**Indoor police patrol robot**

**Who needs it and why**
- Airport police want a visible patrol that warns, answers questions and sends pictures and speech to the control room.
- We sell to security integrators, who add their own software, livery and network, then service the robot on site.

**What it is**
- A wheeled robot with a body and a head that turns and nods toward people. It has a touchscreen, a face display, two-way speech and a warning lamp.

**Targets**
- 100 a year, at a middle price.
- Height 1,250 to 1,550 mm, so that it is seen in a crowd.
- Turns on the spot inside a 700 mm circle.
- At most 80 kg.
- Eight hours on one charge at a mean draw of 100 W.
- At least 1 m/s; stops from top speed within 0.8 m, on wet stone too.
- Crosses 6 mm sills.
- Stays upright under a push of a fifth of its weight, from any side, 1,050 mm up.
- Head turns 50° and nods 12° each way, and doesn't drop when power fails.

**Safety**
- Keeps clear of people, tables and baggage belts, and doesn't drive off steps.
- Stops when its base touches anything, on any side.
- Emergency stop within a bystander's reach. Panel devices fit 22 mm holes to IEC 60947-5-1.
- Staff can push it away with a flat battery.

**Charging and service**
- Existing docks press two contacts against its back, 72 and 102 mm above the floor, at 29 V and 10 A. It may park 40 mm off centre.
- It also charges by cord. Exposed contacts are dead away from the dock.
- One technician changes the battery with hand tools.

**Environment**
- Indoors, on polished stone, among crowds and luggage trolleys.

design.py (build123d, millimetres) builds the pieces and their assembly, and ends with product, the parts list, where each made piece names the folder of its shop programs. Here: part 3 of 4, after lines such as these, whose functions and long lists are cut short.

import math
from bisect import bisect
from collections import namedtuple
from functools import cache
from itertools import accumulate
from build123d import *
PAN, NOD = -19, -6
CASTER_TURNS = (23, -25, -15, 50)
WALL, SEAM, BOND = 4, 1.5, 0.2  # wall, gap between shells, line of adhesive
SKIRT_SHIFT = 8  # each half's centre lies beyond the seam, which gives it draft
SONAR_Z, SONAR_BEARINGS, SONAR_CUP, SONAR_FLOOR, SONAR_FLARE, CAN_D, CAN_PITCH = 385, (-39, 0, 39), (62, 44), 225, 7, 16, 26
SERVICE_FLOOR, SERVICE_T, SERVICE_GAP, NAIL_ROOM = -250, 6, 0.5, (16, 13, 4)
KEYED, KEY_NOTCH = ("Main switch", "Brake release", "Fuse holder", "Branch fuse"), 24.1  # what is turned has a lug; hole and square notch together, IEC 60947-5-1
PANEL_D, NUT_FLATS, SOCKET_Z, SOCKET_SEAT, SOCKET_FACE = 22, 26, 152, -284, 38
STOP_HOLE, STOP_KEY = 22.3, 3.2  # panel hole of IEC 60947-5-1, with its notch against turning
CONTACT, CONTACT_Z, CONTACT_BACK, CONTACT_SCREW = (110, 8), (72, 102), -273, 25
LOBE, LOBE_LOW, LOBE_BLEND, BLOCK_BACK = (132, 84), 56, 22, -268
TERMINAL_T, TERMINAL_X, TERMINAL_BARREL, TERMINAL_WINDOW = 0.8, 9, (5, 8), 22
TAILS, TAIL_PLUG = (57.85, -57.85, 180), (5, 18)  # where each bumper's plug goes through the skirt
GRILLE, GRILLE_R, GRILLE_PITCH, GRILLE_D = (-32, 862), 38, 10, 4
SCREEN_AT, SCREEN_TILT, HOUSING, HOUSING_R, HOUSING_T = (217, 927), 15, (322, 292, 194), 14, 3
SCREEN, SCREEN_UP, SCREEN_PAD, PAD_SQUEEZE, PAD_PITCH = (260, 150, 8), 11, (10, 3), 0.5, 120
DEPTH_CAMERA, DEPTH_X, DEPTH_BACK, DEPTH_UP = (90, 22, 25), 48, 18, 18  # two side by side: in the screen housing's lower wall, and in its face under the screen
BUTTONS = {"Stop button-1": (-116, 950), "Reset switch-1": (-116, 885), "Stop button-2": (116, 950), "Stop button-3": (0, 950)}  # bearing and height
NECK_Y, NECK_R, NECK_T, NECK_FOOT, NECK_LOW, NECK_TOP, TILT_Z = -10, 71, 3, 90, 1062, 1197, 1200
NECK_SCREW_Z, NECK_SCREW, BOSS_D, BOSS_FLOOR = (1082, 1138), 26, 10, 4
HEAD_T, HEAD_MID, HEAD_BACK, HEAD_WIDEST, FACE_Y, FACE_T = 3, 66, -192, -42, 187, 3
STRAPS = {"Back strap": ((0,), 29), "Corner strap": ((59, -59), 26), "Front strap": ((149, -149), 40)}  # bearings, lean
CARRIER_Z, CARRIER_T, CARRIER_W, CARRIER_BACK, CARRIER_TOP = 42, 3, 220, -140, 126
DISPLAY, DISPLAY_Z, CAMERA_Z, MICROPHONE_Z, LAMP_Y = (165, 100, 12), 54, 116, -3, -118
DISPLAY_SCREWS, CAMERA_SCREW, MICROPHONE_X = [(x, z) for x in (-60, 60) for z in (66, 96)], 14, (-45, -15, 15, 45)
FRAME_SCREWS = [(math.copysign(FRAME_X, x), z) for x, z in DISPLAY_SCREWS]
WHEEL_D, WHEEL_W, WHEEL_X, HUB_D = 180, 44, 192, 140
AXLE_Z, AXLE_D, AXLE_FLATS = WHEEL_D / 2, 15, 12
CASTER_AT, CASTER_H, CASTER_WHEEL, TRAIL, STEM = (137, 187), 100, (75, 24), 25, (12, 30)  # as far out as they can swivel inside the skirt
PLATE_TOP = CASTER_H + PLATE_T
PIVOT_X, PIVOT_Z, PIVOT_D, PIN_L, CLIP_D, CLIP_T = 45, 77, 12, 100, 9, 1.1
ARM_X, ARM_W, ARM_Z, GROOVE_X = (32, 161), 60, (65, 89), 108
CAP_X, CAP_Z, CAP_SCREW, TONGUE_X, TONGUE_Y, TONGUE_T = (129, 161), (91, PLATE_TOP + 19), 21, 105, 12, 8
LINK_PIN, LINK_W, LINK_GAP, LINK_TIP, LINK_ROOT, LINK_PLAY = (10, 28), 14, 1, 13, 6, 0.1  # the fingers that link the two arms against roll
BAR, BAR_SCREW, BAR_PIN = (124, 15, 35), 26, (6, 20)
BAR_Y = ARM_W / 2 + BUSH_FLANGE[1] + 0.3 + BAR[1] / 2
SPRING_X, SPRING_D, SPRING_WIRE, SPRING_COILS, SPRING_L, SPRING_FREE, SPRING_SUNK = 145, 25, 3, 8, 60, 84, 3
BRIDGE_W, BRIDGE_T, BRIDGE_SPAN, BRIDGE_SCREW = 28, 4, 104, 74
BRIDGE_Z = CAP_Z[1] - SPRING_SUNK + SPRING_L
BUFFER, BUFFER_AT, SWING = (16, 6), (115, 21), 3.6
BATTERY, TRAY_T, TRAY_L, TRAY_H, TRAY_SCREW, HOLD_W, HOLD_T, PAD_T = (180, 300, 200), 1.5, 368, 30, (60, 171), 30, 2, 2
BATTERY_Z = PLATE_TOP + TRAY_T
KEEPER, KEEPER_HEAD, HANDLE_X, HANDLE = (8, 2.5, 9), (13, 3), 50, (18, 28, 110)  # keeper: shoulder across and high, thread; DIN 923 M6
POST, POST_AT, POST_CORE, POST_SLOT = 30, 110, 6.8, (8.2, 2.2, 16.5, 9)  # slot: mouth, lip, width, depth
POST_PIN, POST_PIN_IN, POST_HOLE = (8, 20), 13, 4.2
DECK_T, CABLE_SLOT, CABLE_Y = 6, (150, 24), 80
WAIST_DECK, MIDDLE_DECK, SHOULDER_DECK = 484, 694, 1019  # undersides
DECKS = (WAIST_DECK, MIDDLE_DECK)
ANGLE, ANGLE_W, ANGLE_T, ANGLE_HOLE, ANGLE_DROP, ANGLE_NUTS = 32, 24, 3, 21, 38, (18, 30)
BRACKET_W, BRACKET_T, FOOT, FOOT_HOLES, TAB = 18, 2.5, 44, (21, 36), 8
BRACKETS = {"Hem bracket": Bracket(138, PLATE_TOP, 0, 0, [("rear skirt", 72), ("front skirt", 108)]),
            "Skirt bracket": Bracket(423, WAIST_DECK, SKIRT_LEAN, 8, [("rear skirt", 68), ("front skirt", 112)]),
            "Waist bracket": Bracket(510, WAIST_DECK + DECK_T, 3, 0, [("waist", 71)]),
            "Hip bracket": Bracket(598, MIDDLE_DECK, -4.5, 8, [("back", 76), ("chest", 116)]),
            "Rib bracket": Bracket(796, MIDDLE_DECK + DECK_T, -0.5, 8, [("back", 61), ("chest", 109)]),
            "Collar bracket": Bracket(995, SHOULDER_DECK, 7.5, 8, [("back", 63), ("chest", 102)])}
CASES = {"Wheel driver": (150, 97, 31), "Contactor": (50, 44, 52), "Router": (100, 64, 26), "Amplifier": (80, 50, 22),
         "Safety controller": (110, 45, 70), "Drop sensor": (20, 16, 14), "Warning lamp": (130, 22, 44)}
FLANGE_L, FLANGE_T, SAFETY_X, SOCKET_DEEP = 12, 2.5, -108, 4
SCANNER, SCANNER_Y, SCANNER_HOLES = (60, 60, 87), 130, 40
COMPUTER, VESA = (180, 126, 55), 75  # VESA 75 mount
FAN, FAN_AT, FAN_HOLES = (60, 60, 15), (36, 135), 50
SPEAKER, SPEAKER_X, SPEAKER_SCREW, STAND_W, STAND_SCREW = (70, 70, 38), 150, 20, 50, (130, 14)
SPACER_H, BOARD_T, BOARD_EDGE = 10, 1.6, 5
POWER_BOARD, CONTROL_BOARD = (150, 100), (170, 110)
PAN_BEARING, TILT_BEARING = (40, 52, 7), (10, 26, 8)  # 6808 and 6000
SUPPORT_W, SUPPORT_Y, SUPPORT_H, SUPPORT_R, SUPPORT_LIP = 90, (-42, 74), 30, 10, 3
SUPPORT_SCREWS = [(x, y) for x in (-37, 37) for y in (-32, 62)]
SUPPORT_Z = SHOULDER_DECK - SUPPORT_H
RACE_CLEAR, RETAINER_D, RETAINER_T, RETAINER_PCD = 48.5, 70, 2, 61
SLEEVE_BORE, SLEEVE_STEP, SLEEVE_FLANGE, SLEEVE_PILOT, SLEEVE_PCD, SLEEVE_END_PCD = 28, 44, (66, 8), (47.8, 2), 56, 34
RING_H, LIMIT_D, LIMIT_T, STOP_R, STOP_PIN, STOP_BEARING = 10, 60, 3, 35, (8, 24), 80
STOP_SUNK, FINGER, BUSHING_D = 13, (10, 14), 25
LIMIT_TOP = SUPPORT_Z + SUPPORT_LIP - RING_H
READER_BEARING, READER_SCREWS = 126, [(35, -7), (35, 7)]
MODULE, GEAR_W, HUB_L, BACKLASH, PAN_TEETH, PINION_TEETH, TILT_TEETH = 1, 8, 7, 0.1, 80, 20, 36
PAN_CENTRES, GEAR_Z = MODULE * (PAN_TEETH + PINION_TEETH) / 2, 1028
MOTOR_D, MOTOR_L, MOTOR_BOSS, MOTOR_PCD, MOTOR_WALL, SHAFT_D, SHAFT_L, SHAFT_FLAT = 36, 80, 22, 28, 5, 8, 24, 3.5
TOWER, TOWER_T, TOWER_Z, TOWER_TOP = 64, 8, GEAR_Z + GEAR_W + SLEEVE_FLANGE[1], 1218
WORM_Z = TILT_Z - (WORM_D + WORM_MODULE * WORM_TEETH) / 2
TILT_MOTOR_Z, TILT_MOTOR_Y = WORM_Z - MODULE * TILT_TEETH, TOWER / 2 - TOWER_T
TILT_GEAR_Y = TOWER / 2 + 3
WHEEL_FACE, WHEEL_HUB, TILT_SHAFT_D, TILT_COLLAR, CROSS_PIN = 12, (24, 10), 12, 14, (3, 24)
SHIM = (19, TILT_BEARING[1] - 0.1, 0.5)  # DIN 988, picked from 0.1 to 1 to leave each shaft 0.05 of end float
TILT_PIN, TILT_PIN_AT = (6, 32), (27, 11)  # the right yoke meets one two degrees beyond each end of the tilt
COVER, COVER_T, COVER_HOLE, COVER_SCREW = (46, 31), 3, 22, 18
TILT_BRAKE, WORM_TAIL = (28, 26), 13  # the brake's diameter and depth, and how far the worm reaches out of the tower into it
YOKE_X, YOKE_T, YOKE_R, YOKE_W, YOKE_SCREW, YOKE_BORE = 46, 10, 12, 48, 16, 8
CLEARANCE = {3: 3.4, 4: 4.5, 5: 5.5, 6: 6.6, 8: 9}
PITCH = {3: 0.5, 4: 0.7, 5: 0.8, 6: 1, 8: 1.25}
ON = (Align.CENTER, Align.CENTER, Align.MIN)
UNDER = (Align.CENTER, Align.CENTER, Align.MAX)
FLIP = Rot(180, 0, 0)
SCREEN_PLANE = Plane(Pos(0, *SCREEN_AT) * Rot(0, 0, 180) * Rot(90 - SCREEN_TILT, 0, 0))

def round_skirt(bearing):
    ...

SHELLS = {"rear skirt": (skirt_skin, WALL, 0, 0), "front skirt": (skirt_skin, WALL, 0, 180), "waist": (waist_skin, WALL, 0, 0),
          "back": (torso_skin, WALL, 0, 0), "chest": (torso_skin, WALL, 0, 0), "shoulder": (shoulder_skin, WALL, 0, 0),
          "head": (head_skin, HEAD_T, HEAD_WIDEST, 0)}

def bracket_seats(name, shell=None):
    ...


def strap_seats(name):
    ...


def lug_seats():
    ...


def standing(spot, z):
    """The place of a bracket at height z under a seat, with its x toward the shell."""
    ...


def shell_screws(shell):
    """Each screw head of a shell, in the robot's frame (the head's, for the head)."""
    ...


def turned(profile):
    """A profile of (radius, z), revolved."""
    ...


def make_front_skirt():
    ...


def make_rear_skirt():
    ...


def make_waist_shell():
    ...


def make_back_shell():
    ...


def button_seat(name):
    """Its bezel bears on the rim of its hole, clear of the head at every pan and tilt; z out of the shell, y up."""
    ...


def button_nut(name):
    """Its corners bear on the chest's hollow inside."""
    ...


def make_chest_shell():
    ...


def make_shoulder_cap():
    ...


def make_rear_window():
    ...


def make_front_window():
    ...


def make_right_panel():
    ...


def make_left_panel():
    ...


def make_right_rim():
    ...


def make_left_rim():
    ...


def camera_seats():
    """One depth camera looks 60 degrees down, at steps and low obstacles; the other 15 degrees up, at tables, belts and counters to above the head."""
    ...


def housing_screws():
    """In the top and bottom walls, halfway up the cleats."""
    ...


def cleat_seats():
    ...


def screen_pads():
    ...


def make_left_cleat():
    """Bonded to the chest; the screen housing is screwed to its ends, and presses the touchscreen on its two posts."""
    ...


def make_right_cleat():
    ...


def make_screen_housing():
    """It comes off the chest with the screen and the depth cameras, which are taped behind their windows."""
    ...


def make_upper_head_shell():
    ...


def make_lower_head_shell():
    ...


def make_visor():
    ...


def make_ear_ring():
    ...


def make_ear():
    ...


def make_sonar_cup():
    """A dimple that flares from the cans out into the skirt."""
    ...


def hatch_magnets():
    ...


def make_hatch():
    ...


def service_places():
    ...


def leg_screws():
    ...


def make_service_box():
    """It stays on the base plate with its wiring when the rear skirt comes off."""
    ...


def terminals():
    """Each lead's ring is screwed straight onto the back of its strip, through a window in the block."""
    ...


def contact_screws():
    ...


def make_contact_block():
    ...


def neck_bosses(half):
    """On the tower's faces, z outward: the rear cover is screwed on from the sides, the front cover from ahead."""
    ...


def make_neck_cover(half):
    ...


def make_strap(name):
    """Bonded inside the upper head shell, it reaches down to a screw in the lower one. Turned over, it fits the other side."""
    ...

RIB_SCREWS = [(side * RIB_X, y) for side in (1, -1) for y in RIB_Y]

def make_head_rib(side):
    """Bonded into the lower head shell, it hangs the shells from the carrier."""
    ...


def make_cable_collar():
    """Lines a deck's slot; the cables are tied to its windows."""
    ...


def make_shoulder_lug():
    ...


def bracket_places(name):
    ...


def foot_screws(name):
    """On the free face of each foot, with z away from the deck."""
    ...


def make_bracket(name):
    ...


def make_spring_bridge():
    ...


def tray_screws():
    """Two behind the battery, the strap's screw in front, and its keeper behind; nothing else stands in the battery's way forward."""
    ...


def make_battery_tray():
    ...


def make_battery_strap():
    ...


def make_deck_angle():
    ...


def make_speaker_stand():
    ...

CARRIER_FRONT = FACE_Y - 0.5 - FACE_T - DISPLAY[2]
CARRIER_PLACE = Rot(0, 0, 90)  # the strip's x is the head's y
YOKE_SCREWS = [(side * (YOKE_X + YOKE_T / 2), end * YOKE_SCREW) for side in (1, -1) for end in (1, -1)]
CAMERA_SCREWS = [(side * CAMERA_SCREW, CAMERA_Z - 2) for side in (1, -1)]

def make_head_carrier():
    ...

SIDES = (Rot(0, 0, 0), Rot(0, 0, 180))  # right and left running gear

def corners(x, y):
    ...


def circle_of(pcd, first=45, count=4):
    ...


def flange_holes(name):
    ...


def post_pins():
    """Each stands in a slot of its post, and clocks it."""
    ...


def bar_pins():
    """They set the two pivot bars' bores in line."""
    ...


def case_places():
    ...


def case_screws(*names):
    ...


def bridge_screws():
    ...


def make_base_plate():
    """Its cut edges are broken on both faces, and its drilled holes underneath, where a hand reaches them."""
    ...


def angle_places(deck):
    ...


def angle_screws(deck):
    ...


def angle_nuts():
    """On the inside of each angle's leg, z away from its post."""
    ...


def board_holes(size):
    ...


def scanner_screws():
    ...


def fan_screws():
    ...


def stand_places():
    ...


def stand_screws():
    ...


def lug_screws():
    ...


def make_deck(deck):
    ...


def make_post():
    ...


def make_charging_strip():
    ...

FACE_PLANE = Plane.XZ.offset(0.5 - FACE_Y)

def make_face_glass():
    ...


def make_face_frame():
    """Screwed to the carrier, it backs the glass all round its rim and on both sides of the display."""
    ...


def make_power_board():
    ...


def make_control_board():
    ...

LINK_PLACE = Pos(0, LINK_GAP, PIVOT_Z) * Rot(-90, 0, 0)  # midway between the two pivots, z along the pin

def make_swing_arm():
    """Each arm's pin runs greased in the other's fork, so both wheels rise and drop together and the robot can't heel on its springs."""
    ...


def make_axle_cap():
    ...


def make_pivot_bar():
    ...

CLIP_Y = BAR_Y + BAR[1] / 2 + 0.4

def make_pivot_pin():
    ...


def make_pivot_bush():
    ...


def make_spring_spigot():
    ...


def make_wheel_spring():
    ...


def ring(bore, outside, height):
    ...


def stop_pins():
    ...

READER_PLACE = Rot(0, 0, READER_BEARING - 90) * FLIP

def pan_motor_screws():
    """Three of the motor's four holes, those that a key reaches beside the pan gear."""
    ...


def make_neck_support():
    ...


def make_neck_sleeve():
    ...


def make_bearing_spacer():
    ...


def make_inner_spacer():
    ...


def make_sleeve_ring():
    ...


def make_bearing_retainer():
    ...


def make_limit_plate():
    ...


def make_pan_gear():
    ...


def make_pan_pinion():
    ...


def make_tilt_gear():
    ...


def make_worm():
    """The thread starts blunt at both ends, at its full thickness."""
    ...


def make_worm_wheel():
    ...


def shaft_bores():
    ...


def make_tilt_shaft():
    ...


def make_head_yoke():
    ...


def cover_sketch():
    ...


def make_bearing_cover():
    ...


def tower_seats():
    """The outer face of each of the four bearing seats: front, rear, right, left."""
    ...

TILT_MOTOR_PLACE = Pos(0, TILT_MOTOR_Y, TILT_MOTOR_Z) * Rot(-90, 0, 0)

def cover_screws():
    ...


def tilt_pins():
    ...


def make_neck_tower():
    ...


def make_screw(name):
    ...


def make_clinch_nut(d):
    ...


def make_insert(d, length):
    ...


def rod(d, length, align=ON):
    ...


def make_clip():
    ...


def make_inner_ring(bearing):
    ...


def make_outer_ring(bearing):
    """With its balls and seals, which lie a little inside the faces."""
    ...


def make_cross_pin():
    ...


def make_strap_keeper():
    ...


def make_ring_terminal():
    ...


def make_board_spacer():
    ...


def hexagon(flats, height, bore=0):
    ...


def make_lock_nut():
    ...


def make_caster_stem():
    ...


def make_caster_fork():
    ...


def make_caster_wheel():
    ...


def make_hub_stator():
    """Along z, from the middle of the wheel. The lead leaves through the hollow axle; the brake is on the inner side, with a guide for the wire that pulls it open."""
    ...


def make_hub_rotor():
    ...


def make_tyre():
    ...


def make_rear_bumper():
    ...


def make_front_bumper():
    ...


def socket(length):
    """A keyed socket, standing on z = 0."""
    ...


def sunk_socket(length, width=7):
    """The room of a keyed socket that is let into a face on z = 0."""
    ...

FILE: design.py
def case(size, sockets=(), holes=(), flange=(), d=4):
    """A unit's case with sockets (x, y, length) on top, tapped holes underneath, and a flange with its two holes."""
    with BuildPart() as unit:
        with BuildSketch():
            RectangleRounded(*size[:2], 3)
        extrude(amount=size[2])
        if flange:
            with BuildSketch():
                RectangleRounded(size[0] + 2 * FLANGE_L, min(size[1], 40) - 2, 3)
                with Locations(*flange):
                    Circle(CLEARANCE[4] / 2, mode=Mode.SUBTRACT)
            extrude(amount=FLANGE_T)
        for x, y, length in sockets:
            add(Pos(x, y, size[2]) * socket(length))
        if holes:
            with Locations(*holes):
                Cylinder(d / 2, 2 * d, align=ON, mode=Mode.SUBTRACT)
    return unit.part


SOCKETS = {"Wheel driver": [(-55, 30, 20), (55, 30, 20), (0, 30, 44), (0, -30, 16), (-30, -30, 16)], "Contactor": [(0, -12, 40), (0, 12, 16)], "Router": [(0, 18, 44)],
           "Safety controller": [(0, -10, 100), (0, 10, 100)], "Amplifier": [(0, -12, 70)], "Drop sensor": [(0, 0, 12)], "Warning lamp": [(0, 0, 12)]}


def make_case(name):
    with BuildPart() as unit:
        add(case(CASES[name], SOCKETS[name], flange=flange_holes(name)))
        if name == "Router":
            with Locations((-38, -20, CASES[name][2]), (38, -20, CASES[name][2])):
                Cone(5, 3.5, 110, align=ON)
    return unit.part


BATTERY_SOCKETS = {"power": (-50, 125, 44), "data": (-74, 100, 16), "cord": (36, 125, 22), "dock": (66, 125, 26)}


def make_battery():
    with BuildPart() as battery:
        add(case(BATTERY, BATTERY_SOCKETS.values()))
        with BuildSketch(Plane.YZ.offset(HANDLE_X), Plane.YZ.offset(-HANDLE_X)):
            with Locations((BATTERY[1] / 2, BATTERY[2] / 2)):
                RectangleRounded(2 * HANDLE[1], HANDLE[2], 12)
                RectangleRounded(2 * HANDLE[1] - 10, HANDLE[2] - 10, 7, mode=Mode.SUBTRACT)
        extrude(amount=HANDLE[0] / 2, both=True)
    return battery.part


def make_battery_pad():
    with BuildPart() as pad:
        Box(HOLD_W, BATTERY[1] - 20, PAD_T, align=ON)
    return pad.part


def make_computer():
    with BuildPart() as computer:
        add(case(COMPUTER, [(0, 50, 160), (0, -50, 160)], corners(VESA / 2, VESA / 2)))
        with Locations((0, 0, COMPUTER[2])):
            with GridLocations(10, 1, 17, 1):
                Box(6, 80, 12, align=UNDER, mode=Mode.SUBTRACT)
    return computer.part


def make_scanner():
    with BuildPart() as scanner:
        add(case((*SCANNER[:2], 56), holes=corners(SCANNER_HOLES / 2, SCANNER_HOLES / 2)))
        with Locations((0, 0, 56)):
            Cone(27, 24, SCANNER[2] - 56, align=ON)
        add(Pos(SCANNER[0] / 2, 0, 25) * Rot(0, 90, 0) * socket(28))
    return scanner.part


def make_fan():
    with BuildPart() as fan:
        with BuildSketch():
            RectangleRounded(*FAN[:2], 4)
            Circle(FAN[0] / 2 - 2, mode=Mode.SUBTRACT)
            with GridLocations(FAN_HOLES, FAN_HOLES, 2, 2):
                Circle(CLEARANCE[4] / 2, mode=Mode.SUBTRACT)
        extrude(amount=FAN[2])
        Cylinder(12, FAN[2] - 1, align=ON)
        with PolarLocations(20, 7):
            with Locations(Pos(0, 0, FAN[2] / 2) * Rot(35, 0, 0)):
                Box(18, 14, 1)
    return fan.part


def make_speaker():
    with BuildPart() as speaker:
        add(case(SPEAKER, holes=[(SPEAKER_SCREW, 0), (-SPEAKER_SCREW, 0)]))
        with Locations((0, 0, SPEAKER[2])):
            Cone(10, 29, 9, align=UNDER, mode=Mode.SUBTRACT)
        add(FLIP * sunk_socket(10), mode=Mode.SUBTRACT)
    return speaker.part


def make_sonar():
    with BuildPart() as sonar:
        Box(45, 20, 1.6, align=UNDER)
        with Locations((CAN_PITCH / 2, 0), (-CAN_PITCH / 2, 0)):
            Cylinder(CAN_D / 2, 12, align=ON)
        add(Pos(0, 0, -1.6) * FLIP * socket(14))
    return sonar.part


def slab(size, sockets, holes=(), d=3):
    """A screen or camera, its face at z = 0, with sockets and tapped holes behind."""
    with BuildPart() as part:
        Box(*size, align=UNDER)
        add([Pos(*at, -size[2]) * FLIP * sunk_socket(10) for at in sockets], mode=Mode.SUBTRACT)
        if holes:
            with Locations(*[(*at, -size[2]) for at in holes]):
                Cylinder(d / 2, 2 * d, align=ON, mode=Mode.SUBTRACT)
    return part.part


CAMERA, MICROPHONE = (38, 18, DISPLAY[2] - 0.5), (110, 10, 6)
DISPLAY_HOLES = [(x, z - DISPLAY_Z) for x, z in DISPLAY_SCREWS]
CAMERA_HOLES = [(x, z - CAMERA_Z) for x, z in CAMERA_SCREWS]
SCREEN_SOCKETS, DISPLAY_SOCKET, CAMERA_SOCKET, MICROPHONE_SOCKET = [(-52, 0), (-30, 0)], (0, 80 - DISPLAY_Z), (0, -2), (45, 0)
PANEL_BACK = 40


def panel_unit(front):
    """A 22 mm panel unit: its threaded barrel behind z = 0 with a socket in its end, and a profile in front."""
    with BuildPart() as part:
        add(turned([(0, -PANEL_BACK), (PANEL_D / 2 - 1, -PANEL_BACK), (PANEL_D / 2 - 1, -24), (PANEL_D / 2, -24), (PANEL_D / 2, 0), *front]))
        add(Pos(0, 0, -PANEL_BACK) * FLIP * sunk_socket(13, 12), mode=Mode.SUBTRACT)
    return part.part


def keyed_unit(front):
    """With a square lug that fills the service box's notch and takes the torque."""
    with BuildPart() as part:
        add(panel_unit(front))
        Box(STOP_KEY - 0.2, KEY_NOTCH - STOP_HOLE / 2 - 0.15, SERVICE_T - 0.5, align=(Align.CENTER, Align.MIN, Align.MAX))
    return part.part


def make_rotary_unit():
    """The main switch, and the brake release."""
    with BuildPart() as switch:
        add(keyed_unit([(19, 0), (19, 4), (14, 8), (0, 8)]))
        Box(8, 34, 20, align=ON)
    return switch.part


def make_fuse_holder():
    return keyed_unit([(14, 0), (14, 3), (9, 3), (9, 16), (0, 16)])


def make_service_port():
    with BuildPart() as port:
        add(panel_unit([(14, 0), (14, 3), (0, 3)]))
        with Locations((0, 0, 3)):
            Box(12, 9, 14, align=UNDER, mode=Mode.SUBTRACT)
    return port.part


def chest_unit(front):
    """With a square lug, short enough for a shell's wall."""
    with BuildPart() as part:
        add(panel_unit(front))
        Box(STOP_KEY - 0.2, KEY_NOTCH - STOP_HOLE / 2 - 0.15, WALL - 1, align=(Align.CENTER, Align.MIN, Align.MAX))
    return part.part


def make_stop_button():
    return chest_unit([(15, 0), (15, 10), (9, 10), (9, 17), (20, 17), (20, 23), (14, 29), (0, 30)])


def make_reset_switch():
    """Its key stays with the staff."""
    with BuildPart() as switch:
        add(chest_unit([(15, 0), (15, 8), (13, 10), (9, 10), (9, 13), (0, 13)]))
        with Locations((0, 0, 13)):
            Box(2, 9, 20, align=UNDER, mode=Mode.SUBTRACT)
    return switch.part


def make_charging_socket():
    return panel_unit([(15, 0), (15, 2), (9, 2), (9, 7), (7, 7), (7, -4), (0, -4)])


def make_socket_cap():
    with BuildPart() as cap:
        add(turned([(9, 2), (18, 2), (18, 7), (15, 10), (0, 10), (0, 7), (9, 7)]))
        with Locations((0, 22, 2)):
            Box(7, 16, 3, align=ON)
    return cap.part


MOTOR_SOCKET = Pos(0, MOTOR_D / 2 - 0.5, 11 - MOTOR_L) * Rot(-90, 0, 0)
READER_SOCKET, ENCODER_SOCKET = Pos(40, 0, 2) * Rot(0, 90, 0) * Rot(0, 0, 90), Pos(0, -14, 7.5) * Rot(90, 0, 0)


def make_gearmotor():
    r = MOTOR_D / 2
    with BuildPart() as motor:
        add(turned([(0, -MOTOR_L), (r - 2, -MOTOR_L), (r - 0.5, 1.5 - MOTOR_L), (r - 0.5, -32), (r, -32), (r, 0), (MOTOR_BOSS / 2 - 0.02, 0), (MOTOR_BOSS / 2 - 0.02, 2),
                    (SHAFT_D / 2 + 0.02, 2), (SHAFT_D / 2 + 0.02, -12), (6.1, -12), (6.1, -16), (0, -16)]))
        with Locations(*circle_of(MOTOR_PCD)):
            Cylinder(1.5, 7, align=UNDER, mode=Mode.SUBTRACT)
        add(MOTOR_SOCKET * sunk_socket(8, 6), mode=Mode.SUBTRACT)
    return motor.part


def make_motor_shaft():
    r = SHAFT_D / 2 - 0.015
    with BuildPart() as shaft:
        add(turned([(0, -15.95), (6, -15.95), (6, -12.05), (r, -12.05), (r, SHAFT_L), (0, SHAFT_L)]))
        with Locations((0, SHAFT_FLAT, 5)):
            Box(SHAFT_D, SHAFT_D, SHAFT_L, align=(Align.CENTER, Align.MIN, Align.MIN), mode=Mode.SUBTRACT)
    return shaft.part


def make_neck_bushing():
    r, top = BUSHING_D / 2 - 0.05, LIMIT_T + 0.1
    with BuildPart() as bushing:
        add(turned([(r - 1.2, -1.5), (r + 1.3, -1.5), (r + 1.3, 0), (r, 0), (r, top), (r + 0.45, top), (r - 0.4, top + 4), (r - 1.2, top + 4)]))
        with Locations((r, 0)):
            Box(6, 4, 20, mode=Mode.SUBTRACT)
    return bushing.part


def make_pan_reader():
    with BuildPart() as reader:
        with Locations((32, 0, 0)):
            Box(16, 22, 4, align=ON)
        with Locations(*READER_SCREWS):
            Cylinder(CLEARANCE[3] / 2, 4, align=ON, mode=Mode.SUBTRACT)
        add(READER_SOCKET * sunk_socket(8, 3), mode=Mode.SUBTRACT)
    return reader.part


def make_tilt_encoder():
    """It takes the place of a bearing cover."""
    with BuildPart() as encoder:
        extrude(cover_sketch(), amount=COVER_T)
        add(turned([(7.05, COVER_T), (14, COVER_T), (14, 12), (7.05, 12)]))
        add(ENCODER_SOCKET * sunk_socket(8, 5), mode=Mode.SUBTRACT)
    return encoder.part


BRAKE_SOCKET = Pos(TILT_BRAKE[0] / 2, 0, 20) * Rot(0, 90, 0)


def make_tilt_brake():
    """It takes the place of the bearing cover behind the worm."""
    r, end, floor = TILT_BRAKE[0] / 2, COVER_T + TILT_BRAKE[1], WORM_TAIL + 2
    with BuildPart() as brake:
        extrude(cover_sketch(), amount=COVER_T)
        add(turned([(7.05, COVER_T), (r, COVER_T), (r, end), (0, end), (0, floor), (7.05, floor)]))
        add(BRAKE_SOCKET * sunk_socket(8, 5), mode=Mode.SUBTRACT)
    return brake.part


# ======================================================================== Assembly

NECK_AXIS = Pos(0, NECK_Y, 0)
NECK = NECK_AXIS * Rot(0, 0, PAN)
HEAD = NECK * Pos(0, 0, TILT_Z) * Rot(NOD, 0, 0)
SUPPORT = NECK_AXIS * Pos(0, 0, SUPPORT_Z)
PAN_MOTOR = NECK_AXIS * Pos(0, PAN_CENTRES, SHOULDER_DECK - MOTOR_WALL)
PAN_CASE = PAN_MOTOR * Rot(0, 0, 45)
PAN_SHAFT = PAN_MOTOR * Rot(0, 0, 270 + 180 / PINION_TEETH - (PAN - 90) * PAN_TEETH / PINION_TEETH)
PINION = PAN_SHAFT * Pos(0, 0, GEAR_Z - HUB_L - SHOULDER_DECK + MOTOR_WALL)
WORM = NECK * Pos(0, 0, WORM_Z) * Rot(-90, 0, 0) * Rot(0, 0, 90)
TILT_MOTOR = NECK * TILT_MOTOR_PLACE
TILT_MOTOR_SHAFT = TILT_MOTOR * Rot(0, 0, 90 + 180 / TILT_TEETH)
TILT_GEARS = [TILT_MOTOR_SHAFT * Pos(0, 0, TILT_GEAR_Y - TILT_MOTOR_Y), WORM * Pos(0, 0, TILT_GEAR_Y)]
TILT_SHAFT = HEAD * Rot(0, 90, 0)
FACING = Rot(0, 0, 180) * Rot(90, 0, 0)  # z forward, y up
WHEELS = [side * Pos(WHEEL_X, 0, AXLE_Z) * Rot(0, 90, 0) for side in SIDES]
CASTERS = [Pos(*at) * Rot(0, 0, turn) for at, turn in zip(corners(*CASTER_AT), CASTER_TURNS)]
ROLLERS = [place * Pos(0, -TRAIL, CASTER_WHEEL[0] / 2) * Rot(0, 90, 0) for place in CASTERS]
SONAR_CUPS = [side * round_skirt(bearing) for side in SIDES for bearing in SONAR_BEARINGS]
SONARS = [place * Pos(0, SKIRT_SHIFT - SONAR_FLOOR + 4, SONAR_Z) * Rot(90, 0, 0) for place in SONAR_CUPS]
SCANNERS = [side * Pos(0, -SCANNER_Y, WAIST_DECK + DECK_T) for side in SIDES]
SPEAKERS = [place * Pos(SPEAKER_X, 0, GRILLE[1] - MIDDLE_DECK - DECK_T) * Rot(0, 90, 0) for place in stand_places()]
POWER = Pos(0, 0, WAIST_DECK + DECK_T + SPACER_H)
CONTROL = Pos(0, 0, MIDDLE_DECK - SPACER_H) * FLIP

BOARD_HOLES = [place * Pos(*at) for place, size in ((POWER, POWER_BOARD), (CONTROL, CONTROL_BOARD)) for at in board_holes(size)]
SOCKET = Pos(0, SOCKET_SEAT, SOCKET_Z) * Rot(90, 0, 0)
BEHIND_SCREEN = SCREEN_PLANE.location * Pos(0, 0, -HOUSING_T)
FLOOR_VIEW, FRONT_VIEW = (SCREEN_PLANE.location * place * Pos(0, 0, -HOUSING_T - BOND) for place in camera_seats())
BEHIND_FACE = [HEAD * Pos(x, CARRIER_FRONT, z) * Rot(90, 0, 0) for x, z in FRAME_SCREWS]
EARS = [HEAD * Pos(0, 0, HEAD_MID) * Rot(0, turn, 0) * Pos(0, 0, -HEAD_MID) for turn in (0, 180)]


@cache
def screws():
    """Each kind of screw by its job: its standard, and where its copies bear."""
    # screws in metal, and the set screws, go in with medium thread locker, which isn't listed as a join
    up = lambda points, z, frame=Pos(0, 0, 0): [frame * Pos(*at, z) for at in points]
    down = lambda points, z, frame=Pos(0, 0, 0): [place * FLIP for place in up(points, z, frame)]
    return {
        "Bar screw": ("ISO10642 M6x25", up(corners(BAR_SCREW, BAR_Y), PLATE_TOP)),
        "Axle screw": ("ISO4762 M8x60", [side * Pos(SPRING_X, end * CAP_SCREW, CAP_Z[1]) for side in SIDES for end in (1, -1)]),
        "Spigot screw": ("ISO7380 M5x12", [side * Pos(SPRING_X, 0, BRIDGE_Z + BRIDGE_T) for side in SIDES]),
        "Bridge screw": ("ISO4762 M6x30", bridge_screws()),  # they catch while the spring is still free, and draw the bridge down
        "Tray screw": ("ISO7380 M6x10", [Pos(x, y, BATTERY_Z + HOLD_T * (x == 0)) for x, y in tray_screws()[:3]]),
        "Service box screw": ("ISO7380 M4x12", leg_screws()),
        "Post screw": ("ISO4762 M8x25", down(corners(POST_AT, POST_AT), CASTER_H) + up(corners(POST_AT, POST_AT), SHOULDER_DECK + DECK_T)),
        "Angle screw": ("ISO4762 M4x30", [place * Pos(0, 0, POST_SLOT[3] - POST - ANGLE_T) * FLIP for place in angle_nuts()]),
        "Deck screw": ("ISO7380 M6x10", [place for deck in DECKS for place in angle_screws(deck)]),
        **{f"{name} screw": ("ISO7380 M4x8", foot_screws(name)) for name in BRACKETS},
        **{f"{name} screw": ("ISO7380 M4x8", case_screws(name)) for name in CASES if name != "Warning lamp"},
        "Warning lamp screw": ("ISO7380 M4x8", [HEAD * place for place in case_screws("Warning lamp")]),
        **{f"{shell.capitalize()} shell screw": ("ISO10642 M4x10", shell_screws(shell)) for shell in SHELLS if shell != "head"},
        "Head shell screw": ("ISO10642 M3x8", [HEAD * place for place in shell_screws("head")]),
        "Screen shell screw": ("ISO10642 M3x8", [SCREEN_PLANE.location * place for place in housing_screws()]),
        "Lug screw": ("ISO7380 M4x10", lug_screws()),
        "Scanner screw": ("ISO7380 M4x12", scanner_screws()),
        "Computer screw": ("ISO7380 M4x12", down(corners(VESA / 2, VESA / 2), MIDDLE_DECK)),
        "Fan screw": ("ISO7380 M4x20", fan_screws()),
        "Stand screw": ("ISO7380 M4x8", stand_screws()),
        "Speaker screw": ("ISO7380 M4x8", [p for place in SPEAKERS for p in down([(SPEAKER_SCREW, 0), (-SPEAKER_SCREW, 0)], -BRACKET_T, place)]),
        "Board screw": ("ISO7380 M3x6", [place * Pos(0, 0, BOARD_T) for place in BOARD_HOLES]),
        "Contact screw": ("ISO7380 M4x10", contact_screws()),
        "Terminal screw": ("ISO7380 M4x6", [place * Pos(0, 0, TERMINAL_T) for place in terminals()]),
        "Support screw": ("ISO7380 M5x16", up(SUPPORT_SCREWS, SHOULDER_DECK + DECK_T, NECK_AXIS)),
        "Retainer screw": ("ISO7380 M3x8", up(circle_of(RETAINER_PCD), SHOULDER_DECK + RETAINER_T, NECK_AXIS)),
        "Reader screw": ("ISO7380 M3x10", up(READER_SCREWS, 4, SUPPORT * READER_PLACE)),
        "Pan motor screw": ("ISO7380 M3x10", up(pan_motor_screws(), MOTOR_WALL, PAN_MOTOR)),
        "Tilt motor screw": ("ISO7380 M3x12", up(circle_of(MOTOR_PCD), TOWER_T, TILT_MOTOR)),
        "Set screw": ("ISO4026 M4x4", [place * Pos(0, SHAFT_FLAT + 4, HUB_L / 2) * Rot(-90, 0, 0) for place in (PINION, *TILT_GEARS)]),
        "Gear screw": ("ISO7380 M4x25", down(circle_of(SLEEVE_PCD, 0), GEAR_Z, NECK)),
        "Limit screw": ("ISO7380 M3x10", down(circle_of(SLEEVE_END_PCD), LIMIT_TOP - LIMIT_T, NECK)),
        "Cover screw": ("ISO7380 M3x10", [NECK * place * Pos(0, 0, COVER_T) for place in cover_screws()]),
        "Neck screw": ("ISO4762 M3x10", [NECK * place * Pos(0, 0, BOSS_FLOOR) for half in ("rear", "front") for place in neck_bosses(half)]),
        "Yoke screw": ("ISO4762 M4x12", up(YOKE_SCREWS, CARRIER_Z + CARRIER_T, HEAD)),
        "Carrier screw": ("ISO7380 M4x8", up(RIB_SCREWS, CARRIER_Z + CARRIER_T, HEAD)),
        "Display screw": ("ISO7380 M3x8", [HEAD * Pos(x, CARRIER_FRONT - CARRIER_T, z) * Rot(90, 0, 0) for x, z in DISPLAY_SCREWS + CAMERA_SCREWS]),
        "Frame screw": ("ISO7380 M3x8", [place * Pos(0, 0, CARRIER_T) for place in BEHIND_FACE])}


def screwed(name):
    standard, places = screws()[name]
    return [place * make_screw(standard) for place in places]


def at(places, piece):
    return [place * piece for place in places]


if __name__ == "__main__":
    HOME = Pos(0, 0, 0)
    assembly = Compound(children=[
        Pos(0, 0, CASTER_H) * make_base_plate(),  # Base plate-1
        *at([Pos(*xy) for xy in corners(*CASTER_AT)], make_caster_stem()),  # Caster stem
        *at([Pos(*xy, PLATE_TOP) for xy in corners(*CASTER_AT)], make_lock_nut()),  # Caster nut
        *at(CASTERS, make_caster_fork()),  # Caster fork
        *at(ROLLERS, make_caster_wheel()),  # Caster wheel
        *at([Pos(*xy, PLATE_TOP - BAR_PIN[1]) for xy in bar_pins()], rod(*BAR_PIN)),  # Bar pin
        *at([side * Pos(0, BAR_Y, CASTER_H) for side in SIDES], make_pivot_bar()),  # Pivot bar
        *at(SIDES, make_swing_arm()),  # Swing arm
        *at([side * LINK_PLACE for side in SIDES], rod(*LINK_PIN)),  # Link pin
        *at([side * Pos(PIVOT_X, end * ARM_W / 2, PIVOT_Z) * Rot(end * 90, 0, 0) for side in SIDES for end in (1, -1)], make_pivot_bush()),  # Pivot bush
        *at([side * Pos(PIVOT_X, 0, PIVOT_Z) * Rot(90, 0, 0) for side in SIDES], make_pivot_pin()),  # Pivot pin
        *at([side * Pos(PIVOT_X, end * (CLIP_Y + 0.025), PIVOT_Z) * Rot(-end * 90, 0, 0) * Rot(0, 0, -end * 90) for side in SIDES for end in (1, -1)], make_clip()),  # Pin clip
        *at(WHEELS, make_hub_stator()),  # Hub stator
        *at(WHEELS, make_hub_rotor()),  # Hub rotor
        *at(WHEELS, make_tyre()),  # Tyre
        *at(SIDES, make_axle_cap()),  # Axle cap
        *at([side * Pos(SPRING_X, 0, BRIDGE_Z - SPRING_L) for side in SIDES], make_wheel_spring()),  # Wheel spring
        *at([side * Pos(SPRING_X, 0, PLATE_TOP) * Rot(0, 0, 90) for side in SIDES], make_spring_bridge()),  # Spring bridge
        *at([side * Pos(SPRING_X, 0, BRIDGE_Z) * FLIP for side in SIDES], make_spring_spigot()),  # Spring spigot
        *at([side * Pos(*BUFFER_AT) * place for side in SIDES for place in (Pos(0, 0, CASTER_H), Pos(0, 0, PLATE_TOP) * FLIP)], rod(*BUFFER, UNDER)),  # Buffer
        Pos(0, 0, PLATE_TOP) * make_battery_tray(),  # Battery tray-1
        Pos(0, 0, BATTERY_Z) * make_battery(),  # Battery-1
        Pos(0, 0, BATTERY_Z + BATTERY[2]) * make_battery_pad(),  # Battery pad-1
        Pos(0, 0, BATTERY_Z) * Rot(0, 0, 90) * make_battery_strap(),  # Battery strap-1
        Pos(*tray_screws()[3], BATTERY_Z) * make_strap_keeper(),  # Strap keeper-1
        *at(case_places()["Drop sensor"], make_case("Drop sensor")),  # Drop sensor
        *at([Pos(*xy, PLATE_TOP) for xy in corners(POST_AT, POST_AT)], make_post()),  # Post
        *at([Pos(*xy, CASTER_H) for xy in post_pins()], rod(*POST_PIN)),  # Post pin
        *at([place for deck in DECKS for place in angle_places(deck)], make_deck_angle()),  # Deck angle
        *at(angle_nuts(), make_clinch_nut(4)),  # Angle nut
        Pos(0, 0, WAIST_DECK) * make_deck(WAIST_DECK),  # Waist deck-1
        Pos(0, 0, MIDDLE_DECK) * make_deck(MIDDLE_DECK),  # Middle deck-1
        Pos(0, 0, SHOULDER_DECK) * make_deck(SHOULDER_DECK),  # Shoulder deck-1
        *at([Pos(0, end * CABLE_Y, deck + DECK_T) for deck in DECKS for end in (1, -1)], make_cable_collar()),  # Cable collar
        *at(bracket_places("Hem bracket"), make_bracket("Hem bracket")),  # Hem bracket
        *at(bracket_places("Skirt bracket"), make_bracket("Skirt bracket")),  # Skirt bracket
        *at(bracket_places("Waist bracket"), make_bracket("Waist bracket")),  # Waist bracket
        *at(bracket_places("Hip bracket"), make_bracket("Hip bracket")),  # Hip bracket
        *at(bracket_places("Rib bracket"), make_bracket("Rib bracket")),  # Rib bracket
        *at(bracket_places("Collar bracket"), make_bracket("Collar bracket")),  # Collar bracket
        *at([s.tab * Pos(0, 0, -BRACKET_T) * FLIP for name in BRACKETS for s in bracket_seats(name)], make_clinch_nut(4)),  # Bracket nut
        *at([standing(s, SHOULDER_DECK + DECK_T) for s in lug_seats()], make_shoulder_lug()),  # Shoulder lug
        *at([s.tab for s in lug_seats()], make_insert(4, 6)),  # Lug insert
        *at(case_places()["Wheel driver"], make_case("Wheel driver")),  # Wheel driver
        *at(case_places()["Contactor"], make_case("Contactor")),  # Contactor
        *at(case_places()["Safety controller"], make_case("Safety controller")),  # Safety controller
        *at(case_places()["Router"], make_case("Router")),  # Router
        *at(case_places()["Amplifier"], make_case("Amplifier")),  # Amplifier
        *at(SCANNERS, make_scanner()),  # Laser scanner
        Pos(0, 0, MIDDLE_DECK + DECK_T) * make_computer(),  # Computer-1
        *at([Pos(side * FAN_AT[0], FAN_AT[1], MIDDLE_DECK + DECK_T) for side in (1, -1)], make_fan()),  # Fan
        *at(stand_places(), make_speaker_stand()),  # Speaker stand
        *at(SPEAKERS, make_speaker()),  # Speaker
        *at([place * Pos(0, 0, -SPACER_H) for place in BOARD_HOLES], make_board_spacer()),  # Board spacer
        POWER * make_power_board(),  # Power board-1
        CONTROL * make_control_board(),  # Control board-1
        HOME * make_rear_skirt(),  # Rear skirt-1
        SIDES[1] * make_front_skirt(),  # Front skirt-1
        *at(SONAR_CUPS, make_sonar_cup()),  # Sonar cup
        *at(SONARS, make_sonar()),  # Sonar
        *at([Pos(0, SKIRT_SHIFT) * Rot(0, 0, bearing) for bearing in TAILS[:2]], make_rear_bumper()),  # Rear bumper
        SIDES[1] * Pos(0, SKIRT_SHIFT) * make_front_bumper(),  # Front bumper-1
        HOME * make_service_box(),  # Service box-1
        HOME * make_hatch(),  # Hatch-1
        *at([place * turn for turn in (HOME, FLIP) for place in hatch_magnets()], rod(6, 3)),  # Hatch magnet
        service_places()["Main switch"] * make_rotary_unit(),  # Main switch-1
        service_places()["Brake release"] * make_rotary_unit(),  # Brake release-1
        service_places()["Fuse holder"] * make_fuse_holder(),  # Fuse holder-1
        service_places()["Branch fuse"] * make_fuse_holder(),  # Branch fuse-1
        service_places()["Service port"] * make_service_port(),  # Service port-1
        HOME * make_contact_block(),  # Contact block-1
        *at([Pos(0, 0, z - CONTACT[1] / 2) for z in CONTACT_Z], make_charging_strip()),  # Charging strip
        *at(terminals(), make_ring_terminal()),  # Ring terminal
        SOCKET * make_charging_socket(),  # Charging socket-1
        SOCKET * make_socket_cap(),  # Socket cap-1
        *at([button_seat(f"Stop button-{k}") for k in (1, 2, 3)], make_stop_button()),  # Stop button
        button_seat("Reset switch-1") * make_reset_switch(),  # Reset switch-1
        *at([*(p * Pos(0, 0, -SERVICE_T) * FLIP for p in service_places().values()), SOCKET * Pos(0, 0, SOCKET_SEAT - BLOCK_BACK) * FLIP, *map(button_nut, BUTTONS)], hexagon(NUT_FLATS, 4, PANEL_D)),  # Panel nut
        HOME * make_waist_shell(),  # Waist shell-1
        HOME * make_back_shell(),  # Back shell-1
        HOME * make_chest_shell(),  # Chest shell-1
        HOME * make_shoulder_cap(),  # Shoulder cap-1
        HOME * make_rear_window(),  # Rear window-1
        HOME * make_front_window(),  # Front window-1
        HOME * make_right_rim(),  # Right rim-1
        HOME * make_left_rim(),  # Left rim-1
        HOME * make_right_panel(),  # Right panel-1
        HOME * make_left_panel(),  # Left panel-1
        SCREEN_PLANE.location * make_left_cleat(),  # Left cleat-1
        SCREEN_PLANE.location * make_right_cleat(),  # Right cleat-1
        *at([SCREEN_PLANE.location * place for place in cleat_seats()], make_insert(3, 5)),  # Cleat insert
        SCREEN_PLANE.location * make_screen_housing(),  # Screen housing-1
        *at([SCREEN_PLANE.location * place * FLIP for place in screen_pads()], rod(*SCREEN_PAD, UNDER)),  # Screen pad
        BEHIND_SCREEN * Pos(0, SCREEN_UP) * slab(SCREEN, SCREEN_SOCKETS),  # Touchscreen-1
        *at([FLOOR_VIEW, FRONT_VIEW], slab(DEPTH_CAMERA, [(0, 0)])),  # Depth camera
        SUPPORT * make_neck_support(),  # Neck support-1
        *at([SUPPORT * Pos(*xy, STOP_SUNK - STOP_PIN[1]) for xy in stop_pins()], rod(*STOP_PIN)),  # Stop pin
        *at([SUPPORT * Pos(0, 0, z) for z in (SUPPORT_LIP, SUPPORT_H - PAN_BEARING[2])], make_outer_ring(PAN_BEARING)),  # Pan bearing outer
        *at([SUPPORT * Pos(0, 0, z) for z in (SUPPORT_LIP, SUPPORT_H - PAN_BEARING[2])], make_inner_ring(PAN_BEARING)),  # Pan bearing inner
        SUPPORT * Pos(0, 0, SUPPORT_LIP + PAN_BEARING[2]) * make_bearing_spacer(),  # Bearing spacer-1
        SUPPORT * Pos(0, 0, SUPPORT_LIP + PAN_BEARING[2]) * make_inner_spacer(),  # Inner spacer-1
        SUPPORT * Pos(0, 0, SUPPORT_H) * make_bearing_retainer(),  # Bearing retainer-1
        SUPPORT * READER_PLACE * make_pan_reader(),  # Pan encoder head-1
        PAN_CASE * make_gearmotor(),  # Pan motor-1
        PAN_SHAFT * make_motor_shaft(),  # Pan motor shaft-1
        PINION * make_pan_pinion(),  # Pan pinion-1
        NECK * make_neck_sleeve(),  # Neck sleeve-1
        NECK * Pos(0, 0, GEAR_Z) * make_pan_gear(),  # Pan gear-1
        NECK * Pos(0, 0, LIMIT_TOP) * make_sleeve_ring(),  # Sleeve ring-1
        NECK * Pos(0, 0, LIMIT_TOP) * ring(SLEEVE_STEP + 0.2, LIMIT_D - 2, 2),  # Pan encoder ring-1
        NECK * Pos(0, 0, LIMIT_TOP - LIMIT_T) * make_limit_plate(),  # Limit plate-1
        NECK * Pos(0, 0, LIMIT_TOP - LIMIT_T) * make_neck_bushing(),  # Neck bushing-1
        NECK * make_neck_tower(),  # Neck tower-1
        *at([NECK * place * Pos(0, 0, -TOWER_T) for place in tilt_pins()], rod(*TILT_PIN)),  # Tilt stop pin
        TILT_MOTOR * make_gearmotor(),  # Tilt motor-1
        TILT_MOTOR_SHAFT * make_motor_shaft(),  # Tilt motor shaft-1
        *at(TILT_GEARS, make_tilt_gear()),  # Tilt gear
        WORM * make_worm(),  # Worm-1
        *at([NECK * place * FLIP * Pos(0, 0, SHIM[2]) for place in tower_seats()], make_outer_ring(TILT_BEARING)),  # Tilt bearing outer
        *at([NECK * place * FLIP * Pos(0, 0, SHIM[2]) for place in tower_seats()], make_inner_ring(TILT_BEARING)),  # Tilt bearing inner
        *at([NECK * place * FLIP for place in tower_seats()], ring(*SHIM)),  # Bearing shim
        *at([NECK * place for place in tower_seats()[:3:2]], make_bearing_cover()),  # Bearing cover
        NECK * tower_seats()[1] * make_tilt_brake(),  # Tilt brake-1
        NECK * tower_seats()[1] * Pos(0, 0, COVER_T + 0.5) * ring(TILT_BEARING[0], 14, 8),  # Tilt brake hub-1
        NECK * tower_seats()[3] * make_tilt_encoder(),  # Tilt encoder-1
        NECK * tower_seats()[3] * Pos(0, 0, COVER_T + 0.5) * ring(TILT_BEARING[0], 14, 8),  # Tilt encoder hub-1
        NECK * make_neck_cover("rear"),  # Rear neck cover-1
        NECK * make_neck_cover("front"),  # Front neck cover-1
        TILT_SHAFT * make_tilt_shaft(),  # Tilt shaft-1
        TILT_SHAFT * make_worm_wheel(),  # Worm wheel-1
        *at([HEAD * side * Pos(YOKE_X, 0, 0) * Rot(0, 0, 90) * Rot(90, 0, 0) for side in SIDES], make_head_yoke()),  # Head yoke
        *at([TILT_SHAFT * Pos(0, 0, b.place.position.Z) * Rot(*b.place.orientation) for b in shaft_bores()], make_cross_pin()),  # Cross pin
        HEAD * CARRIER_PLACE * make_head_carrier(),  # Head carrier-1
        HEAD * make_head_rib(1),  # Right head rib-1
        HEAD * make_head_rib(-1),  # Left head rib-1
        *at([HEAD * Pos(*xy, CARRIER_Z) for xy in RIB_SCREWS], make_insert(4, 6)),  # Rib insert
        *at([HEAD * place * Pos(0, 0, -FLANGE_T - CARRIER_T) * FLIP for place in case_screws("Warning lamp")], make_clinch_nut(4)),  # Lamp nut
        HEAD * case_places()["Warning lamp"][0] * make_case("Warning lamp"),  # Warning lamp-1
        HEAD * Pos(0, CARRIER_FRONT + DISPLAY[2], DISPLAY_Z) * FACING * slab(DISPLAY, [DISPLAY_SOCKET], DISPLAY_HOLES),  # Face display-1
        HEAD * Pos(0, CARRIER_FRONT + CAMERA[2], CAMERA_Z) * FACING * slab(CAMERA, [CAMERA_SOCKET], CAMERA_HOLES),  # Head camera-1
        HEAD * Pos(0, CARRIER_FRONT + DISPLAY[2], MICROPHONE_Z) * FACING * slab(MICROPHONE, [MICROPHONE_SOCKET]),  # Microphone array-1
        HEAD * FACE_PLANE.location * make_face_glass(),  # Face glass-1
        HEAD * FACE_PLANE.offset(FACE_T).location * make_face_frame(),  # Face frame-1
        *at(BEHIND_FACE, make_insert(3, 5)),  # Frame insert
        HEAD * make_lower_head_shell(),  # Lower head shell-1
        HEAD * make_upper_head_shell(),  # Upper head shell-1
        HEAD * make_visor(),  # Visor-1
        *at(EARS, make_ear_ring()),  # Ear ring
        *at(EARS, make_ear()),  # Ear
        HEAD * make_strap("Back strap"),  # Back strap-1
        *at(EARS, make_strap("Corner strap")),  # Corner strap
        *at(EARS, make_strap("Front strap")),  # Front strap
        *at([HEAD * s.tab for name in STRAPS for s in strap_seats(name)], make_insert(3, 5)),  # Strap insert
        *screwed("Bar screw"),  # Bar screw
        *screwed("Axle screw"),  # Axle screw
        *screwed("Spigot screw"),  # Spigot screw
        *screwed("Bridge screw"),  # Bridge screw
        *screwed("Tray screw"),  # Tray screw
        *screwed("Post screw"),  # Post screw
        *screwed("Service box screw"),  # Service box screw
        *screwed("Angle screw"),  # Angle screw
        *screwed("Deck screw"),  # Deck screw
        *screwed("Hem bracket screw"),  # Hem bracket screw
        *screwed("Skirt bracket screw"),  # Skirt bracket screw
        *screwed("Waist bracket screw"),  # Waist bracket screw
        *screwed("Hip bracket screw"),  # Hip bracket screw
        *screwed("Rib bracket screw"),  # Rib bracket screw
        *screwed("Collar bracket screw"),  # Collar bracket screw
        *screwed("Wheel driver screw"),  # Wheel driver screw
        *screwed("Contactor screw"),  # Contactor screw
        *screwed("Safety controller screw"),  # Safety controller screw
        *screwed("Router screw"),  # Router screw
        *screwed("Amplifier screw"),  # Amplifier screw
        *screwed("Drop sensor screw"),  # Drop sensor screw
        *screwed("Warning lamp screw"),  # Warning lamp screw
        *screwed("Rear skirt shell screw"),  # Rear skirt shell screw
        *screwed("Front skirt shell screw"),  # Front skirt shell screw
        *screwed("Waist shell screw"),  # Waist shell screw
        *screwed("Back shell screw"),  # Back shell screw
        *screwed("Chest shell screw"),  # Chest shell screw
        *screwed("Shoulder shell screw"),  # Shoulder shell screw
        *screwed("Head shell screw"),  # Head shell screw
        *screwed("Screen shell screw"),  # Screen shell screw
        *screwed("Lug screw"),  # Lug screw
        *screwed("Scanner screw"),  # Scanner screw
        *screwed("Computer screw"),  # Computer screw
        *screwed("Fan screw"),  # Fan screw
        *screwed("Stand screw"),  # Stand screw
        *screwed("Speaker screw"),  # Speaker screw
        *screwed("Board screw"),  # Board screw
        *screwed("Contact screw"),  # Contact screw
        *screwed("Terminal screw"),  # Terminal screw
        *screwed("Support screw"),  # Support screw
        *screwed("Retainer screw"),  # Retainer screw
        *screwed("Reader screw"),  # Reader screw
        *screwed("Pan motor screw"),  # Pan motor screw
        *screwed("Tilt motor screw"),  # Tilt motor screw
        *screwed("Set screw"),  # Set screw
        *screwed("Gear screw"),  # Gear screw
        *screwed("Limit screw"),  # Limit screw
        *screwed("Cover screw"),  # Cover screw
        *screwed("Neck screw"),  # Neck screw
        *screwed("Yoke screw"),  # Yoke screw
        *screwed("Carrier screw"),  # Carrier screw
        *screwed("Display screw"),  # Display screw
        *screwed("Frame screw"),  # Frame screw
    ])


# ======================================================================== Product

WHITE, SILVER, BLUE, BLACK = "#f1f2f4 paint", "#b9bcc2 paint", "#27409a plastic", "black plastic"
ALUMINIUM, SHEET, STEEL = "aluminium 6061-T6", "steel DC01", "mild steel S235"
MADE = {
    ("ABS", WHITE): ["Rear skirt", "Front skirt", "Waist shell", "Back shell", "Chest shell", "Right panel", "Left panel", "Upper head shell", "Lower head shell"],
    ("ABS", SILVER): ["Shoulder cap", "Screen housing"],
    ("acrylic", BLUE): ["Right rim", "Left rim"],
    ("PC", BLACK): ["Rear window", "Front window"],  # black to the eye, clear in the infrared
    ("acrylic", "#14161c plastic"): ["Face glass"],
    ("resin", BLUE): ["Visor"],  # translucent
    ("resin", "#2c3f73 plastic"): ["Ear ring"],
    ("PA12", WHITE): ["Ear", "Sonar cup", "Hatch", "Contact block", "Rear neck cover", "Front neck cover"],
    ("PA12", "grey plastic"): ["Service box", "Shoulder lug", *STRAPS, "Right head rib", "Left head rib", "Right cleat", "Left cleat", "Cable collar", "Face frame"],
    (STEEL, "black paint"): ["Base plate", "Spring bridge"],
    (STEEL, "zinc steel"): ["Deck angle", "Limit plate", "Bearing cover"],
    (SHEET, "zinc steel"): [*BRACKETS, "Battery tray", "Battery strap", "Speaker stand", "Bearing retainer"],
    (ALUMINIUM, "aluminium"): ["Waist deck", "Middle deck", "Shoulder deck", "Swing arm", "Axle cap", "Pivot bar", "Spring spigot", "Neck support", "Neck sleeve",
                               "Bearing spacer", "Inner spacer", "Sleeve ring", "Neck tower", "Head yoke"],
    ("aluminium 6063-T6", "aluminium"): ["Post"],
    ("aluminium 5052-H32", "aluminium"): ["Head carrier"],
    ("steel C45", "blackened steel"): ["Pivot pin", "Tilt shaft", "Worm", "Pan pinion", "Tilt gear"],
    ("phosphor bronze", "bronze"): ["Pivot bush", "Worm wheel"],
    ("brass C360", "brass"): ["Pan gear"],  # the neck tower is screwed down through it
    ("brass C260", "#57534c metal"): ["Charging strip"],  # dark nickel
    ("spring steel", "blackened steel"): ["Wheel spring"],
    ("FR4", "green"): ["Power board", "Control board"]}


def tapped(points, z, depth, d):
    return [{"male": False, "d": d, "pitch": PITCH[d], "from": [*xy, z], "to": [*xy, z + depth]} for xy in points]


def unit(name, finish, grams, material="plastic", threads=None):
    return {"bought": name, "finish": finish, "material": material, "grams": grams, **({"threads": threads} if threads else {})}


CASTER = "swivel caster 75 mm, double ball race, 60 kg, 100 high, M12 stem"
HUB_MOTOR = "brushless hub motor 180 x 44, 24 V 150 W, 4 N m rated, 10 peak, with Hall sensors, 1024-line encoder and 5 N m spring-applied brake with pull-wire release"
PAN_GEARMOTOR, TILT_GEARMOTOR = (f"planetary gear motor 36 mm, 24 V 10 W, 4000 rpm, {ratio}:1" for ratio in (100, 24))
PAN_BALLS, TILT_ENCODER = "deep groove ball bearing 6808-2RS 40 x 52 x 7", "through-bore absolute encoder, 12 bit, 5 V"
WORM_BRAKE = "spring-applied brake 28 x 26, 24 V 4 W, 0.2 N m, with flange and hub for a 10 mm shaft"
CHARGING_SOCKET = "charging socket 29 V 10 A, 22 mm, with pilot contact and rubber cap"
BARREL = [{"male": True, "d": PANEL_D, "pitch": 1, "from": [0, 0, 0], "to": [0, 0, -24]}]
MOTOR_THREADS = tapped(circle_of(MOTOR_PCD), 0, -7, 3)
BOUGHT = {
    "Caster stem": unit(CASTER, "zinc steel", 130, "steel", [{"male": True, "d": STEM[0], "pitch": 1.75, "from": [0, 0, CASTER_H], "to": [0, 0, CASTER_H + STEM[1]]}]),
    "Caster fork": unit(CASTER, "#4a6fd0 paint", 170, "steel"),
    "Caster wheel": unit(CASTER, "#2c4a8f plastic", 130, "TPU"),
    "Hub stator": unit(HUB_MOTOR, "steel", 1300, "steel"), "Hub rotor": unit(HUB_MOTOR, "#3a3d44 paint", 950, "aluminium"),
    "Tyre": unit(HUB_MOTOR, "black rubber", 450, "rubber"),
    "Pin clip": {"bought": "DIN6799 9"}, "Buffer": {"bought": f"FOOT {BUFFER[0]}x{BUFFER[1]}"},
    "Battery": unit("LiFePO4 battery pack 25.6 V 40 Ah with handles, BMS protection, thermistor, CAN charge gauge, and two charge ports, each behind its own 15 A fuse and blocking diode",
                    "#2d5fa8 plastic", 11000),
    "Strap keeper": unit("shoulder screw M6 x 2.5, DIN 923", "zinc steel", 6, "steel", [{"male": True, "d": 6, "pitch": PITCH[6], "from": [0, 0, 0], "to": [0, 0, -KEEPER[2]]}]),
    "Battery pad": unit("self-adhesive foam tape 30 x 3", "black rubber", 4, "foam"),
    "Screen pad": {"bought": f"FOOT {SCREEN_PAD[0]}x{SCREEN_PAD[1]}"}, "Frame insert": {"bought": "INSERT M3x5"},

    "Bracket nut": {"bought": "CLINCH M4"}, "Angle nut": {"bought": "CLINCH M4"}, "Lamp nut": {"bought": "CLINCH M4"}, "Caster nut": {"bought": "ISO7040 M12"},
    "Lug insert": {"bought": "INSERT M4x6"}, "Rib insert": {"bought": "INSERT M4x6"}, "Strap insert": {"bought": "INSERT M3x5"}, "Cleat insert": {"bought": "INSERT M3x5"},
    "Neck bushing": {**unit("open snap bushing for a 25 mm hole", BLACK, 1, "PA6"), "flexible": True},
    "Wheel driver": unit("two-channel servo driver 24 V, 2 x 15 A, CAN, with brake outputs, safe torque off, a limit input for each direction and its own logic supply", "black paint", 450, "aluminium"),
    "Contactor": unit("DC contactor 50 A, coil 24 V 2 W, with mirror contact and a 470 ohm precharge resistor across its studs", BLACK, 250),
    "Safety controller": unit("safety controller 24 V 4 W for a two-channel stop button and three 8k2 edges, with monitored reset, timed muting, contactor feedback, "
                              "24 V sinking inputs for watchdog, restart and back-off, three 24 V sourcing status outputs and two force-guided outputs of 6 A",
                              "#e8c11c plastic", 300),
    "Router": unit("4G and Wi-Fi router 12 V 5 W with two antennas", "dark grey paint", 280, "steel"),
    "Amplifier": unit("audio amplifier 24 V, 2 x 10 W", "black paint", 130, "aluminium"),
    "Drop sensor": unit("infrared drop sensor 3.3 V 0.05 W", BLACK, 10),
    "Warning lamp": unit("LED warning lamp 24 V 3 W", "clear", 90),
    "Laser scanner": unit("2D laser scanner 12 V 4 W, 270 degrees, 20 m", BLACK, 260, threads=tapped(corners(SCANNER_HOLES / 2, SCANNER_HOLES / 2), 0, 8, 4)),
    "Computer": unit("fanless computer 24 V 35 W, VESA 75", "dark grey paint", 1900, "aluminium", tapped(corners(VESA / 2, VESA / 2), 0, 8, 4)),
    "Fan": unit("fan 60 x 15, 12 V 1 W", BLACK, 40),
    "Speaker": unit("boxed speaker 4 ohm 10 W", BLACK, 220, threads=tapped([(SPEAKER_SCREW, 0), (-SPEAKER_SCREW, 0)], 0, 8, 4)),
    "Board spacer": unit("hexagon spacer M3 x 10, male and female", "brass", 2, "brass",
                         [*tapped([(0, 0)], SPACER_H, -7, 3), {"male": True, "d": 3, "pitch": 0.5, "from": [0, 0, 0], "to": [0, 0, -5]}]),
    "Sonar": unit("ultrasonic range sensor 3.3 V 0.05 W, twin transducer", "#55585e metal", 9),
    "Rear bumper": unit("safety edge 42 x 9 with switching ends, 315 long, 24 V contact with 8k2 end resistor, M5 plug", "black rubber", 130, "rubber"),
    "Front bumper": unit("safety edge 42 x 9 with switching ends, 915 long, 24 V contact with 8k2 end resistor, M5 plug", "black rubber", 380, "rubber"),
    "Hatch magnet": {"bought": "MAGNET 6x3"},
    "Main switch": unit("battery isolator switch 48 V 50 A, 22 mm with locating lug", "#c0281e plastic", 70, threads=BARREL),
    "Fuse holder": unit("panel fuse holder with 40 A fuse, 22 mm with locating lug", BLACK, 35, threads=BARREL),
    "Branch fuse": unit("panel fuse holder with 10 A fuse, 22 mm with locating lug", BLACK, 30, threads=BARREL),
    "Brake release": unit("latching quarter-turn brake release, 22 mm with locating lug, two Bowden cables and a 24 V interlock switch", "#e8c11c plastic", 190, threads=BARREL),
    "Ring terminal": unit("flag ring terminal M4, 2.5 mm2, tinned", "#c9cbcd metal", 1, "copper"),
    "Service port": unit("RJ45 panel coupler, 22 mm", BLACK, 20, threads=BARREL),
    "Stop button": unit("latching emergency stop switch, two channels, 24 V 3 A, 22 mm, with panel gasket", "#c0281e plastic", 60, threads=BARREL),
    "Reset switch": unit("key switch with spring return, one make contact, 24 V 1 A, 22 mm with locating lug and panel gasket", BLUE, 55, threads=BARREL),
    "Charging socket": unit(CHARGING_SOCKET, BLACK, 35, threads=BARREL),
    "Socket cap": unit(CHARGING_SOCKET, "black rubber", 8, "rubber"),
    "Panel nut": unit("panel nut M22 x 1", BLACK, 3, threads=[{"male": False, "d": PANEL_D, "pitch": 1, "from": [0, 0, 0], "to": [0, 0, 4]}]),
    "Touchscreen": unit("touchscreen display 10.6 inch, cover glass 260 x 150, 12 V 7 W", "#101216 plastic", 520, "glass"),
    "Depth camera": unit("depth camera 87 x 58 degrees, 0.3 to 3 m, USB 5 V 2 W", "#101216 plastic", 75, "aluminium"),
    **{name: {"bought": f"ISO2338 {d}x{length}"} for name, (d, length) in {"Stop pin": STOP_PIN, "Tilt stop pin": TILT_PIN, "Post pin": POST_PIN, "Bar pin": BAR_PIN, "Link pin": LINK_PIN}.items()},
    "Cross pin": unit(f"coiled spring pin {CROSS_PIN[0]} x {CROSS_PIN[1]}, ISO 8748", "blackened steel", 0.9, "spring steel"),
    "Bearing shim": unit("shim ring 19 x 26 x 0.5, DIN 988", "steel", 1, "steel"),
    "Pan bearing outer": unit(PAN_BALLS, "steel", 22, "bearing steel 100Cr6"), "Pan bearing inner": unit(PAN_BALLS, "steel", 11, "bearing steel 100Cr6"),
    "Tilt bearing outer": {"bought": "BEARING 6000"}, "Tilt bearing inner": {"bought": "BEARING 6000"},
    "Pan encoder head": unit("absolute encoder read head, 12 bit, 5 V", "green", 5), "Pan encoder ring": unit("magnetic scale ring 44 x 58", "dark grey paint", 12, "steel"),
    "Tilt encoder": unit(TILT_ENCODER, BLACK, 14), "Tilt encoder hub": unit(TILT_ENCODER, "grey plastic", 2),
    "Tilt brake": unit(WORM_BRAKE, "steel", 80, "steel"), "Tilt brake hub": unit(WORM_BRAKE, "steel", 5, "steel"),
    "Pan motor": unit(PAN_GEARMOTOR, "steel", 330, "steel", MOTOR_THREADS), "Pan motor shaft": unit(PAN_GEARMOTOR, "steel", 20, "steel"),
    "Tilt motor": unit(TILT_GEARMOTOR, "steel", 300, "steel", MOTOR_THREADS), "Tilt motor shaft": unit(TILT_GEARMOTOR, "steel", 20, "steel"),
    "Face display": unit("display 7 inch, USB 5 V 3 W", "#101216 plastic", 260, "glass", tapped(DISPLAY_HOLES, -DISPLAY[2], 6, 3)),
